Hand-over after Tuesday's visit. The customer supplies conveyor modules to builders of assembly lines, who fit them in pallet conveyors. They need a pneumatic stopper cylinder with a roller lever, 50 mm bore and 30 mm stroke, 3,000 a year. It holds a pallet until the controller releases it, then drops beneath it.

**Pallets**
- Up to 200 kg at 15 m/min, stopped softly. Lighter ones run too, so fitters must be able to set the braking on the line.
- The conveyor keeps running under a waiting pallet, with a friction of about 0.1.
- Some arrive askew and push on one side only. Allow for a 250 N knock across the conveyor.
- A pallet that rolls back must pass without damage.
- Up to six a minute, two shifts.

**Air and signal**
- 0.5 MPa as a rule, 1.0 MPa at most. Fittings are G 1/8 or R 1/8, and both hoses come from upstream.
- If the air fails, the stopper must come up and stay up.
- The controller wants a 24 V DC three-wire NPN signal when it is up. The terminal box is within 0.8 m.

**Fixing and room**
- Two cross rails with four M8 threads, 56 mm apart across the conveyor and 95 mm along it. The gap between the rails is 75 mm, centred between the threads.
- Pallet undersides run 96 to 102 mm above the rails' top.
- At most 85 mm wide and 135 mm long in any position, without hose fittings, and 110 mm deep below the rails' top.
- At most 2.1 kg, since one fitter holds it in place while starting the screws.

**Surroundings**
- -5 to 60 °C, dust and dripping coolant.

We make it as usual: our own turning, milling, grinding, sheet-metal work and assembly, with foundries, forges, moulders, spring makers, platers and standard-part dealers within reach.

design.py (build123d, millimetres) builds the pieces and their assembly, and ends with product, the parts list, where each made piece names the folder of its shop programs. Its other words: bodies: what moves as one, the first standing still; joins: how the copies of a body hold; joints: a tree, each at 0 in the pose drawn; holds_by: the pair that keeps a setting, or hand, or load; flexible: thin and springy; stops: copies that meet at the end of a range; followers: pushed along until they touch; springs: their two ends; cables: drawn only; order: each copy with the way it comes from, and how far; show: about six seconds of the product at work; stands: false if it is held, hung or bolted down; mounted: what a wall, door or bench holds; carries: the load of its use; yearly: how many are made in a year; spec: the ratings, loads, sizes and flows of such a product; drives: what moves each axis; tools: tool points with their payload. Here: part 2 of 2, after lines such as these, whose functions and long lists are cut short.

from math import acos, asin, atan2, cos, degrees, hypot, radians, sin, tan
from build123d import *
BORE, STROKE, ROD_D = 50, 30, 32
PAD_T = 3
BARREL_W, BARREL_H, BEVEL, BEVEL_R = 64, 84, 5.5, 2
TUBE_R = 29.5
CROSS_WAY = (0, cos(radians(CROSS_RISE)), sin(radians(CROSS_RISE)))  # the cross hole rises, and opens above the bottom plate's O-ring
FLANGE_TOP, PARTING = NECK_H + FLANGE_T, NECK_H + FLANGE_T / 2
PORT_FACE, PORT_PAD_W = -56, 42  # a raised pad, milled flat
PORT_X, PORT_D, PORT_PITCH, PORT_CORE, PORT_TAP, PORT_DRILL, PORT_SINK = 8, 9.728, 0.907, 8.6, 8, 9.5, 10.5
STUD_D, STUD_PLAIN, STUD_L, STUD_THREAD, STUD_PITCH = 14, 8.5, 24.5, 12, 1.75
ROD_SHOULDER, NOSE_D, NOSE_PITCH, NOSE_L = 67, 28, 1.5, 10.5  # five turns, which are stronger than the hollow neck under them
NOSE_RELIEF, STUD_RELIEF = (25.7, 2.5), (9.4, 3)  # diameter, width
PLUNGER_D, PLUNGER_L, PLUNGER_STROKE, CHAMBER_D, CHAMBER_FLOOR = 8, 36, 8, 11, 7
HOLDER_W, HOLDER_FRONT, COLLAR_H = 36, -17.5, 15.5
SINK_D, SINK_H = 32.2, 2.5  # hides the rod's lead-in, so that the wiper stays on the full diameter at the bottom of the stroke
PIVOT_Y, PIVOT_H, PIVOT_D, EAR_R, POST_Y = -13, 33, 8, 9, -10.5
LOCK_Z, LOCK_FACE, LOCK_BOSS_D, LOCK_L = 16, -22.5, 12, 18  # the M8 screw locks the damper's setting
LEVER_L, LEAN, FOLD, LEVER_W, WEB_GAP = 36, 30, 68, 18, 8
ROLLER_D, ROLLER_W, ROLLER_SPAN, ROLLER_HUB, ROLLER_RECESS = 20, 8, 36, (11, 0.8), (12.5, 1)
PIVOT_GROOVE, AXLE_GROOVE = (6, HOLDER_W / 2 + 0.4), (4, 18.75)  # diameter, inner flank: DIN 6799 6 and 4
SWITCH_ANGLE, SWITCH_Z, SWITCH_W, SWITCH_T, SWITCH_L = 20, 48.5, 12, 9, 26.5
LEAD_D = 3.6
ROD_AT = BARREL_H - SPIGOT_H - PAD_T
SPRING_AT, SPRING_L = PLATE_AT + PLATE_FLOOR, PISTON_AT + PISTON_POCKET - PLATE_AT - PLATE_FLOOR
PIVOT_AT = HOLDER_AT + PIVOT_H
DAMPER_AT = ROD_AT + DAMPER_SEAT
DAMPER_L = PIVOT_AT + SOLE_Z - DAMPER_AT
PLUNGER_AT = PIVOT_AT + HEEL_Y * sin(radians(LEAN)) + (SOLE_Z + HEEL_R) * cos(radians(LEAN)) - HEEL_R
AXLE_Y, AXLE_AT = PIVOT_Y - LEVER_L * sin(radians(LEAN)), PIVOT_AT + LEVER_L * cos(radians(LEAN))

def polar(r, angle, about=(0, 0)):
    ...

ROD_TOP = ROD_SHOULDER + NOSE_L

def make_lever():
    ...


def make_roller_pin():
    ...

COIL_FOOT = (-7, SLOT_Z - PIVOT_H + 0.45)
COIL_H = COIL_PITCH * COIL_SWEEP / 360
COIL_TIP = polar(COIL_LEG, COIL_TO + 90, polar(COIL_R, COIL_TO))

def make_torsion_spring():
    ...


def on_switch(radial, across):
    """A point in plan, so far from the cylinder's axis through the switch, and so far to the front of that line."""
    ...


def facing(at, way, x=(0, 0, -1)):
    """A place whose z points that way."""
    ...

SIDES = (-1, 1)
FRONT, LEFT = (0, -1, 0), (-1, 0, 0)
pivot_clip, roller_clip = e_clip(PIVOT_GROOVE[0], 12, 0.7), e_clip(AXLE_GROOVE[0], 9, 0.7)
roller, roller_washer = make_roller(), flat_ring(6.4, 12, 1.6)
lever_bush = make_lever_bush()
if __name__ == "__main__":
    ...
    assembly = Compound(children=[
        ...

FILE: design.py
        *[facing((s * (PIVOT_GROOVE[1] + 0.05), PIVOT_Y, PIVOT_AT), (s, 0, 0)) * pivot_clip for s in SIDES],  # Pivot clip
        facing((0, PIVOT_Y, PIVOT_AT), (1, 0, 0), (0, 1, 0)) * make_torsion_spring(),  # Torsion spring-1
        Location((0, PIVOT_Y, PIVOT_AT), (LEAN, 0, 0)) * make_lever(),  # Lever-1
        *[facing((s * LEVER_W / 2, PIVOT_Y, PIVOT_AT), (s, 0, 0)) * lever_bush for s in SIDES],  # Lever bush
        facing((0, AXLE_Y, AXLE_AT), (1, 0, 0)) * make_roller_pin(),  # Roller pin-1
        *[facing((s * (ROLLER_SPAN / 2 - ROLLER_W), AXLE_Y, AXLE_AT), (s, 0, 0)) * roller for s in SIDES],  # Roller
        *[facing((s * (AXLE_GROOVE[1] - 1.6), AXLE_Y, AXLE_AT), (s, 0, 0)) * roller_washer for s in SIDES],  # Roller washer
        *[facing((s * (AXLE_GROOVE[1] + 0.05), AXLE_Y, AXLE_AT), (s, 0, 0)) * roller_clip for s in SIDES],  # Roller clip
    ])


def laid(points, d, finish):
    """A cable on the fixed body, through the points."""
    ways = [Vector(points[min(k + 1, len(points) - 1)]) - Vector(points[max(k - 1, 0)]) for k in range(len(points))]
    return {"d": d, "finish": finish, "through": [["body", list(p), list(w.normalized())] for p, w in zip(points, ways)]}


GLAND = on_switch(TUBE_R + SWITCH_T / 2, 0)
TIE, LEAD_END = (112, -7), (46, -13, 2)
LEAD_RUN = [(*GLAND, SWITCH_Z), (*GLAND, SWITCH_Z - 1), (-34.3, -13, 41.5), (-36.5, -16, 33), (-37.5, -29, 23.5), (-31, -39, 19), (-18.5, -47, 12), (-5.5, -58, 6),
            (19, -70, 2), (44, -69.5, 2), (66, -64, 2), (90, -56, 2), (110, -40, 2)]
LAP = [(-2, 0), (-11, 11), (-10, 28), (0, 40), (9, 34), (5, 17), (2, 0), (12, -16), (19, -35), (11, -52), (-2, -51), (-3, -28)]
HANK = [(TIE[0] + x + fan * y, TIE[1] + size * y, 2 + LEAD_D * (lap + k / len(LAP)))
        for lap, (fan, size) in enumerate([(-0.04, 0.98), (0.04, 1.05), (0.08, 1.1)]) for k, (x, y) in enumerate(LAP)]
LEAD_TAIL = [(111, -7, 13), (116, 18, 14), (108, 33, 13), (92, 30, 11), (70, 22, 7), (53, 3, 4), LEAD_END]
CORES = {"black": (84, -4), "brown": (81, -12), "blue": (77, -15)}

product = {
    "name": "Pneumatic stopper cylinder with roller lever, 50 x 30",
    "yearly": 3000,
    "pieces": {
        # Both castings are used as cast, with a yield of 95 MPa
        "Barrel": {"folder": "barrel", "material": "aluminium A356", "finish": "#b4b2ac anodised aluminium"},
        "Flange": {"folder": "flange", "material": "aluminium A356", "finish": "#2b2c2f paint"},
        "Rod bush": {"folder": "rod_bush", "material": "phosphor bronze", "finish": "bronze"},
        "Bottom plate": {"folder": "bottom_plate", "material": "aluminium 6061-T6", "finish": "anodised aluminium"},
        "Lower pad": {"folder": "lower_pad", "material": "rubber NBR", "finish": "black rubber"},
        "Upper pad": {"folder": "upper_pad", "material": "rubber NBR", "finish": "black rubber"},
        "Guide rod": {"folder": "guide_rod", "material": "alloy steel 42CrMo4", "finish": "chrome"},
        "Lifting spring": {"folder": "lifting_spring", "material": "spring steel", "finish": "blackened steel"},
        "Switch bracket": {"folder": "switch_bracket", "material": "stainless steel 304", "finish": "stainless steel"},
        "Piston rod": {"folder": "piston_rod", "material": "steel C45", "finish": "chrome",
                       "threads": [{"male": True, "d": NOSE_D, "pitch": NOSE_PITCH, "from": [0, 0, ROD_TOP], "to": [0, 0, ROD_SHOULDER + NOSE_RELIEF[1]]},
                                   {"male": True, "d": STUD_THREAD, "pitch": STUD_PITCH, "from": [0, 0, -STUD_L], "to": [0, 0, -STUD_PLAIN - STUD_RELIEF[1]]}]},
        "Magnet spacer": {"folder": "magnet_spacer", "material": "aluminium 6061-T6", "finish": "anodised aluminium"},
        "Piston": {"folder": "piston", "material": "aluminium 6061-T6", "finish": "anodised aluminium"},
        "Holder": {"folder": "holder", "material": "alloy steel 42CrMo4", "finish": "blackened steel",
                   "threads": [{"male": False, "d": NOSE_D, "pitch": NOSE_PITCH, "from": [0, 0, SINK_H], "to": [0, 0, COLLAR_H]}]},
        "Pivot pin": {"folder": "pivot_pin", "material": "steel C45", "finish": "zinc steel"},
        "Torsion spring": {"folder": "torsion_spring", "material": "spring steel", "finish": "blackened steel", "flexible": True},
        "Lever": {"folder": "lever", "material": "alloy steel 42CrMo4", "finish": "zinc steel"},
        "Roller pin": {"folder": "roller_pin", "material": "alloy steel 42CrMo4", "finish": "zinc steel"},  # quenched and tempered, for 425 MPa with a pallet on one tread's outer edge
        "Roller": {"folder": "roller", "material": "acetal (POM)", "finish": "#2e2e30 plastic"},
        # Seals, bore, bush, guide rod and the lever's heel are fitted with lithium grease, and need no oil mist
        "Rod seal": {"bought": "pneumatic rod seal with wiper 32 x 40 x 6, NBR, greased", "material": "rubber NBR", "finish": "black rubber", "grams": 3},
        "Piston seal": {"bought": "low-friction pneumatic piston seal 50.6 x 41 x 2.4 for a 50 mm bore, NBR, greased", "material": "rubber NBR", "finish": "black rubber", "grams": 2},
        "Wear ring": {"bought": "split guide ring 50 x 47 x 4.8, acetal", "material": "acetal (POM)", "finish": "white plastic", "grams": 1.5, "flexible": True},
        "Magnet": {"bought": "bonded ferrite ring magnet 47 x 35 x 4, axial", "finish": "dark grey plastic", "grams": 11},
        "Circlip": {"bought": "DIN 472 circlip 52 x 2", "material": "spring steel", "finish": "blackened steel", "grams": 9, "flexible": True},
        "Cover O-ring": {"bought": "ORING 49x2", "material": "rubber NBR"},
        "Passage O-ring": {"bought": "ORING 5.5x1.5", "material": "rubber NBR"},
        "Stud O-ring": {"bought": "ORING 14x1.5", "material": "rubber NBR"},
        "Ball": {"bought": "BALL 4", "finish": "blackened steel"},
        "Foot ball": {"bought": "BALL 6"},
        "Flange screw": {"bought": "ISO4762 M5x20", "finish": "blackened steel"},
        # Transport plugs: they are screwed out for use, and the air fittings take their place; without their taper
        "Port plug": {"bought": "hexagon socket pipe plug R1/8, yellow zinc", "material": "steel", "finish": "brass", "grams": 3,
                      "threads": [{"male": True, "d": PORT_D, "pitch": PORT_PITCH, "from": [0, 0, 0], "to": [0, 0, -7]}]},
        "Switch": {"bought": "magnetic cylinder sensor, potted, 3-wire NPN, 24 V DC 100 mA, with 1 m lead", "finish": "#c4bcae plastic", "grams": 25},
        "Switch washer": {"bought": "ISO7089 M3"},
        "Lock washer": {"bought": "DIN 127 B lock washer 3", "material": "spring steel", "finish": "zinc steel", "grams": 0.1},
        "Switch screw": {"bought": "ISO7045 M3x6"},
        "Piston washer": {"bought": "ISO7089 M12"},
        "Piston nut": {"bought": "ISO4032 M12"},
        "Holder screw": {"bought": "brass-tipped set screw M4 x 6", "material": "steel", "finish": "blackened steel", "grams": 0.4,  # its soft tip spares the rod's thread
                         "threads": [{"male": True, "d": 4, "pitch": 0.7, "from": [0, 0, 0], "to": [0, 0, -6]}]},
        "Damper screw": {"bought": "DIN 915 dog point set screw M8 x 18", "material": "steel", "finish": "blackened steel", "grams": 5,
                         "threads": [{"male": True, "d": 8, "pitch": 1.25, "from": [0, 0, 0], "to": [0, 0, 4.3 - LOCK_L]}]},
        "Lock nut": {"bought": "ISO4035 M8", "finish": "zinc steel"},
        **{name: {"bought": "adjustable hydraulic shock absorber, 20 mm body, 8 mm stroke, 12 J, 13 N return, flat hardened tip and stop cap", "material": material, "finish": finish, "grams": grams}
           for name, material, finish, grams in [("Damper body", "steel", "blackened steel", 65), ("Damper sleeve", "steel", "steel", 30), ("Damper plunger", "steel", "chrome", 15),
                                                 ("Damper spring", "spring steel", "steel", 2), ("Damper foam", "foam", "black foam", 0.3)]},
        "Pivot clip": {"bought": "DIN6799 6", "finish": "blackened steel"},
        "Lever bush": {"bought": "flanged plain bearing 8 x 10 x 6, fibre-reinforced polyamide with solid lubricant, 80 MPa", "material": "PA6-GF30", "finish": "dark grey plastic", "grams": 0.4},
        "Roller washer": {"bought": "ISO7089 M6"},
        "Roller clip": {"bought": "DIN6799 4", "finish": "blackened steel"},
    },
    "bodies": {
        "body": ["Barrel-1", "Flange-1"],
        "head": ["Piston rod-1", "Upper pad-1", "Magnet spacer-1", "Piston-1", "Magnet-1", "Stud O-ring-1", "Piston seal-1", "Wear ring-1", "Piston washer-1",
                 "Piston nut-1", "Holder-1", "Holder screw-1", "Damper screw-1", "Lock nut-1", "Damper body-1",
                 "Damper sleeve-1", "Damper spring-1", "Damper foam-1", "Pivot pin-1", "Pivot clip-1", "Pivot clip-2", "Torsion spring-1"],
        "plunger": ["Damper plunger-1"],
        "lever": ["Lever-1", "Lever bush-1", "Lever bush-2", "Roller pin-1", "Roller washer-1", "Roller washer-2", "Roller clip-1", "Roller clip-2"],
        "left roller": ["Roller-1"],
        "right roller": ["Roller-2"],
    },
    "joins": [
        # A ball seals by yielding its seat all round, and holds some 200 N against 42 N at most from the proof pressure
        ["Rod bush-1", "Flange-1", "press"], ["Ball-1", "Barrel-1", "press"], ["Ball-2", "Flange-1", "press"], ["Ball-3", "Flange-1", "press"],
        ["Foot ball-1", "Barrel-1", "press"], ["Guide rod-1", "Flange-1", "press"],
        ["Circlip-1", "Barrel-1", "snap"], ["Wear ring-1", "Piston-1", "snap"],
        # The pads are stretched on by hand, the lower one over its collar, the upper one between the rod's shoulder and the spacer
        ["Lower pad-1", "Bottom plate-1", "press"], ["Upper pad-1", "Piston rod-1", "press"],
        ["Lever bush-1", "Lever-1", "press"], ["Lever bush-2", "Lever-1", "press"],
        # Anaerobic thread locker; a key or spanner undoes it
        ["Piston nut-1", "Piston rod-1", "glue"], ["Holder screw-1", "Holder-1", "glue"], *[[f"Flange screw-{k}", "Barrel-1", "glue"] for k in (1, 2, 3, 4)],
    ],
    "joints": [
        {"name": "lift", "type": "slide", "on": "body", "moves": "head", "at": [0, 0, BARREL_H], "axis": [0, 0, 1], "range": [-STROKE, 0]},
        # A pallet pushes the lever upright; one that runs backward folds it part of the way against the torsion spring, and a hand swings it right down
        {"name": "lever", "type": "hinge", "on": "head", "moves": "lever", "at": [0, PIVOT_Y, PIVOT_AT], "axis": [-1, 0, 0], "range": [-FOLD, LEAN], "holds_by": "load"},
        {"name": "damper", "type": "slide", "on": "head", "moves": "plunger", "at": [0, 0, DAMPER_AT + DAMPER_L], "axis": [0, 0, 1], "range": [-PLUNGER_STROKE, 0]},
        *[{"name": f"{side} roller", "type": "hinge", "on": "lever", "moves": f"{side} roller", "at": [s * (ROLLER_SPAN - ROLLER_W) / 2, AXLE_Y, AXLE_AT], "axis": [-1, 0, 0]}
          for s, side in zip(SIDES, ("left", "right"))],
    ],
    "stops": [
        {"joint": "lift", "at": 0, "between": ["Upper pad-1", "Rod bush-1"]},
        {"joint": "lift", "at": -STROKE, "between": ["Piston-1", "Lower pad-1"]},
        {"joint": "lever", "at": LEAN, "between": ["Lever-1", "Damper body-1"]},
        {"joint": "lever", "at": -FOLD, "between": ["Lever-1", "Holder-1"]},
        {"joint": "damper", "at": 0, "between": ["Damper plunger-1", "Damper body-1"]},
    ],
    "followers": [{"joint": "damper", "between": ["Damper plunger-1", "Lever-1"], "toward": 1}],
    "springs": [
        {"copy": "Lifting spring-1", "from": ["body", [0, 0, SPRING_AT]], "to": ["head", [0, 0, SPRING_AT + SPRING_L]]},
        {"copy": "Damper spring-1", "from": ["head", [0, 0, DAMPER_AT + CHAMBER_FLOOR]], "to": ["plunger", [0, 0, PLUNGER_AT - PLUNGER_L]]},
        {"copy": "Torsion spring-1", "from": ["head", [COIL_H / 2, PIVOT_Y + COIL_FOOT[0], PIVOT_AT + COIL_FOOT[1]]],
         "to": ["lever", [-COIL_H / 2, PIVOT_Y + COIL_TIP[0], PIVOT_AT + COIL_TIP[1]]]},
    ],
    # The upward thrust at 0.5 and at 1.0 MPa; downward it is 580 and 1160 N, and the heaviest waiting pallet needs about 270
    "drives": [{"joint": "lift", "by": ["Barrel-1", "Piston-1"], "rated": 980, "peak": 1960, "speed": 200}],
    "tools": [{"on": "Roller pin-1", "at": [0, AXLE_Y, AXLE_AT], "payload_kg": 20}],
    # Supply: 24 V DC, 100 mA at most, from the conveyor's controller, by the sensor's own lead: brown +24 V, blue 0 V, black to the input "raised".
    # Air: 0.2 to 1.0 MPa from the conveyor's 5/2 valve and exhaust throttles. Its stop circuit vents the valve, and the spring then raises the head.
    # The pallet's underside runs 77 to 83 above the flange's top: over the folding lever's heel, and under the raised rollers' axis.
    # The head closes on the flange and can trap a finger: the conveyor's guard must cover it, and its opening must trip the stop circuit.
    "cables": [
        laid(LEAD_RUN + HANK + LEAD_TAIL, LEAD_D, "black rubber"),
        *[laid([LEAD_END, (46 - k / 2, -18 - k, 1.5), (52, -20 - k, 1), (66, -15 - 1.3 * k, 1), (*end, 2)], 1.2, f"{colour} plastic") for k, (colour, end) in enumerate(CORES.items())],
        laid([(TIE[0] + 5.5 * cos(radians(a)), TIE[1] - 1.5 + a / 240, 8.3 + 7.6 * sin(radians(a))) for a in range(0, 721, 60)], 1.4, "white plastic"),  # the hank's twist tie
    ],
    "order": [
        {"put": ["Barrel-1"]},
        {"put": ["Ball-1"], "from": [-k for k in CROSS_WAY], "travel": 10},
        {"put": ["Foot ball-1"], "from": [0, 0, -1], "travel": 18},
        {"group": "bottom", "steps": [
            {"put": ["Bottom plate-1"]},
            {"put": ["Cover O-ring-1"], "from": [0, 0, 1], "travel": 20},
            {"put": ["Lower pad-1"], "from": [0, 0, 1], "travel": 10}]},
        {"put": ["@bottom"], "from": [0, 0, -1], "travel": 25},
        {"put": ["Circlip-1"], "from": [0, 0, -1], "travel": 12},
        {"put": ["Lifting spring-1"], "from": [0, 0, 1], "travel": 90},
        {"group": "piston", "steps": [
            {"put": ["Piston-1"]},
            {"put": ["Piston seal-1"], "from": [0, 0, 1], "travel": 20},
            {"put": ["Wear ring-1"], "from": [0, 0, -1], "travel": 15},
            {"put": ["Magnet-1", "Stud O-ring-1"], "from": [0, 0, 1], "travel": 10}]},
        {"group": "rod", "steps": [
            {"put": ["Piston rod-1"]},
            {"put": ["Upper pad-1"], "from": [0, 0, -1], "travel": 40},
            {"put": ["Magnet spacer-1"], "from": [0, 0, -1], "travel": 40},
            {"put": ["@piston"], "from": [0, 0, -1], "travel": 40},
            {"put": ["Piston washer-1"], "from": [0, 0, -1], "travel": 25},
            {"put": ["Piston nut-1"], "from": [0, 0, -1], "travel": 25}]},
        {"put": ["@rod"], "from": [0, 0, 1], "travel": 55},
        {"group": "flange", "steps": [
            {"put": ["Flange-1"]},
            {"put": ["Ball-2"], "from": FRONT, "travel": 10},
            {"put": ["Ball-3"], "from": [0, 0, 1], "travel": 20},
            {"put": ["Rod bush-1"], "from": [0, 0, -1], "travel": 30},
            {"put": ["Rod seal-1"], "from": [0, 0, 1], "travel": 30},
            {"put": ["Cover O-ring-2", "Passage O-ring-1"], "from": [0, 0, -1], "travel": 20}]},
        {"put": ["@flange"], "from": [0, 0, 1], "travel": 85},
        {"put": [f"Flange screw-{k}" for k in (1, 2, 3, 4)], "from": [0, 0, 1], "travel": 80},
        {"put": ["Holder-1"], "from": [0, 0, 1], "travel": 25},  # screwed home against the pin mandrel in the rod, then turned with it over the guide rod's socket
        {"put": ["Guide rod-1"], "from": [0, 0, 1], "travel": 85},
        {"put": ["Holder screw-1"], "from": LEFT, "travel": 15},
        # The damper is changed on the conveyor: its screw is slackened, and one clip frees the pivot pin and the lever above it
        {"put": ["Damper body-1", "Damper sleeve-1", "Damper spring-1", "Damper foam-1", "Damper plunger-1"], "from": [0, 0, 1], "travel": 95},
        {"put": ["Damper screw-1"], "from": FRONT, "travel": 20},
        {"put": ["Lock nut-1"], "from": FRONT, "travel": 12},
        {"group": "lever", "steps": [
            {"put": ["Lever-1"]},
            {"put": ["Roller pin-1"], "from": [1, 0, 0], "travel": 40},
            *[step for k, s in enumerate(SIDES, 1) for step in (
                {"put": [f"Lever bush-{k}"], "from": [s, 0, 0], "travel": 20},
                {"put": [f"Roller-{k}"], "from": [s, 0, 0], "travel": 20},
                {"put": [f"Roller washer-{k}"], "from": [s, 0, 0], "travel": 10},
                {"put": [f"Roller clip-{k}"], "from": [0, 0, 1], "travel": 20})],
            {"put": ["Torsion spring-1"], "from": [0, -cos(radians(LEAN)), -sin(radians(LEAN))], "travel": 30}]},
        {"put": ["@lever"], "from": [0, 0, 1], "travel": 30},
        {"put": ["Pivot pin-1"], "from": LEFT, "travel": 50},
        {"put": ["Pivot clip-1", "Pivot clip-2"], "from": [0, 0, 1], "travel": 16},
        {"group": "switch", "steps": [
            {"put": ["Switch bracket-1"]},
            {"put": ["Switch-1"], "from": [*polar(1, SWITCH_ANGLE), 0], "travel": 20}]},
        {"put": ["@switch"], "from": LEFT, "travel": 25},
        {"put": ["Switch washer-1"], "from": LEFT, "travel": 12},
        {"put": ["Lock washer-1"], "from": LEFT, "travel": 12},
        {"put": ["Switch screw-1"], "from": LEFT, "travel": 15},
        {"put": ["Port plug-1", "Port plug-2"], "from": FRONT, "travel": 15},
    ],
    "show": [
        {"move": {"lever": LEAN, "left roller": 30, "right roller": 30}, "seconds": 1.5},
        {"move": {"lift": -STROKE, "left roller": 200, "right roller": 200}, "seconds": 1.2},
        {"move": {"lever": 0}, "seconds": 0.7},
        {"move": {"lift": 0}, "seconds": 1.2},
        {"move": {"lever": -FOLD / 2, "left roller": 0, "right roller": 0}, "seconds": 0.8},
        {"move": {"lever": 0}, "seconds": 0.6},
    ],
    "stands": False, "mounted": ["Flange-1"],  # four M8 screws hold it on the conveyor; on the bench it stands on the barrel's foot
    # A 200 kg pallet at 15 m/min brings 6.3 J, and the conveyor 3.5 J more over the rollers' 18 mm: 545 N on average, 800 at the peak.
    # The lever uses 7.1 mm of the damper's 8, which take 10.6 J.
    "carries": [{"on": ["Roller-1", "Roller-2"], "newtons": 800, "way": [0, 1, 0]}],
    "spec": {
        "grams": 1850,
        "volts": 24,
        "mates": [["Flange-1", "G1/8"]],
        # The highest working pressure, a skewed pallet on one roller, and a knock from the side
        "loads": [{"in": "Barrel-1", "bar": 10}, {"on": "Roller-1", "newtons": 800, "way": [0, 1, 0]}, {"on": "Roller pin-1", "newtons": 250, "way": [1, 0, 0]}],
        "flows": [
            {"of": "air", "bar": 10, "in": [-PORT_X, PORT_FACE + PORT_TAP, BARREL_H + PARTING], "out": [0, -20, 30], "bore": 2.5},
            {"of": "air", "bar": 10, "in": [PORT_X, PORT_FACE + PORT_TAP, BARREL_H + PARTING], "out": [0, 22.5, ROD_AT + PAD_T / 2], "bore": 2.5},
        ],
    },
}
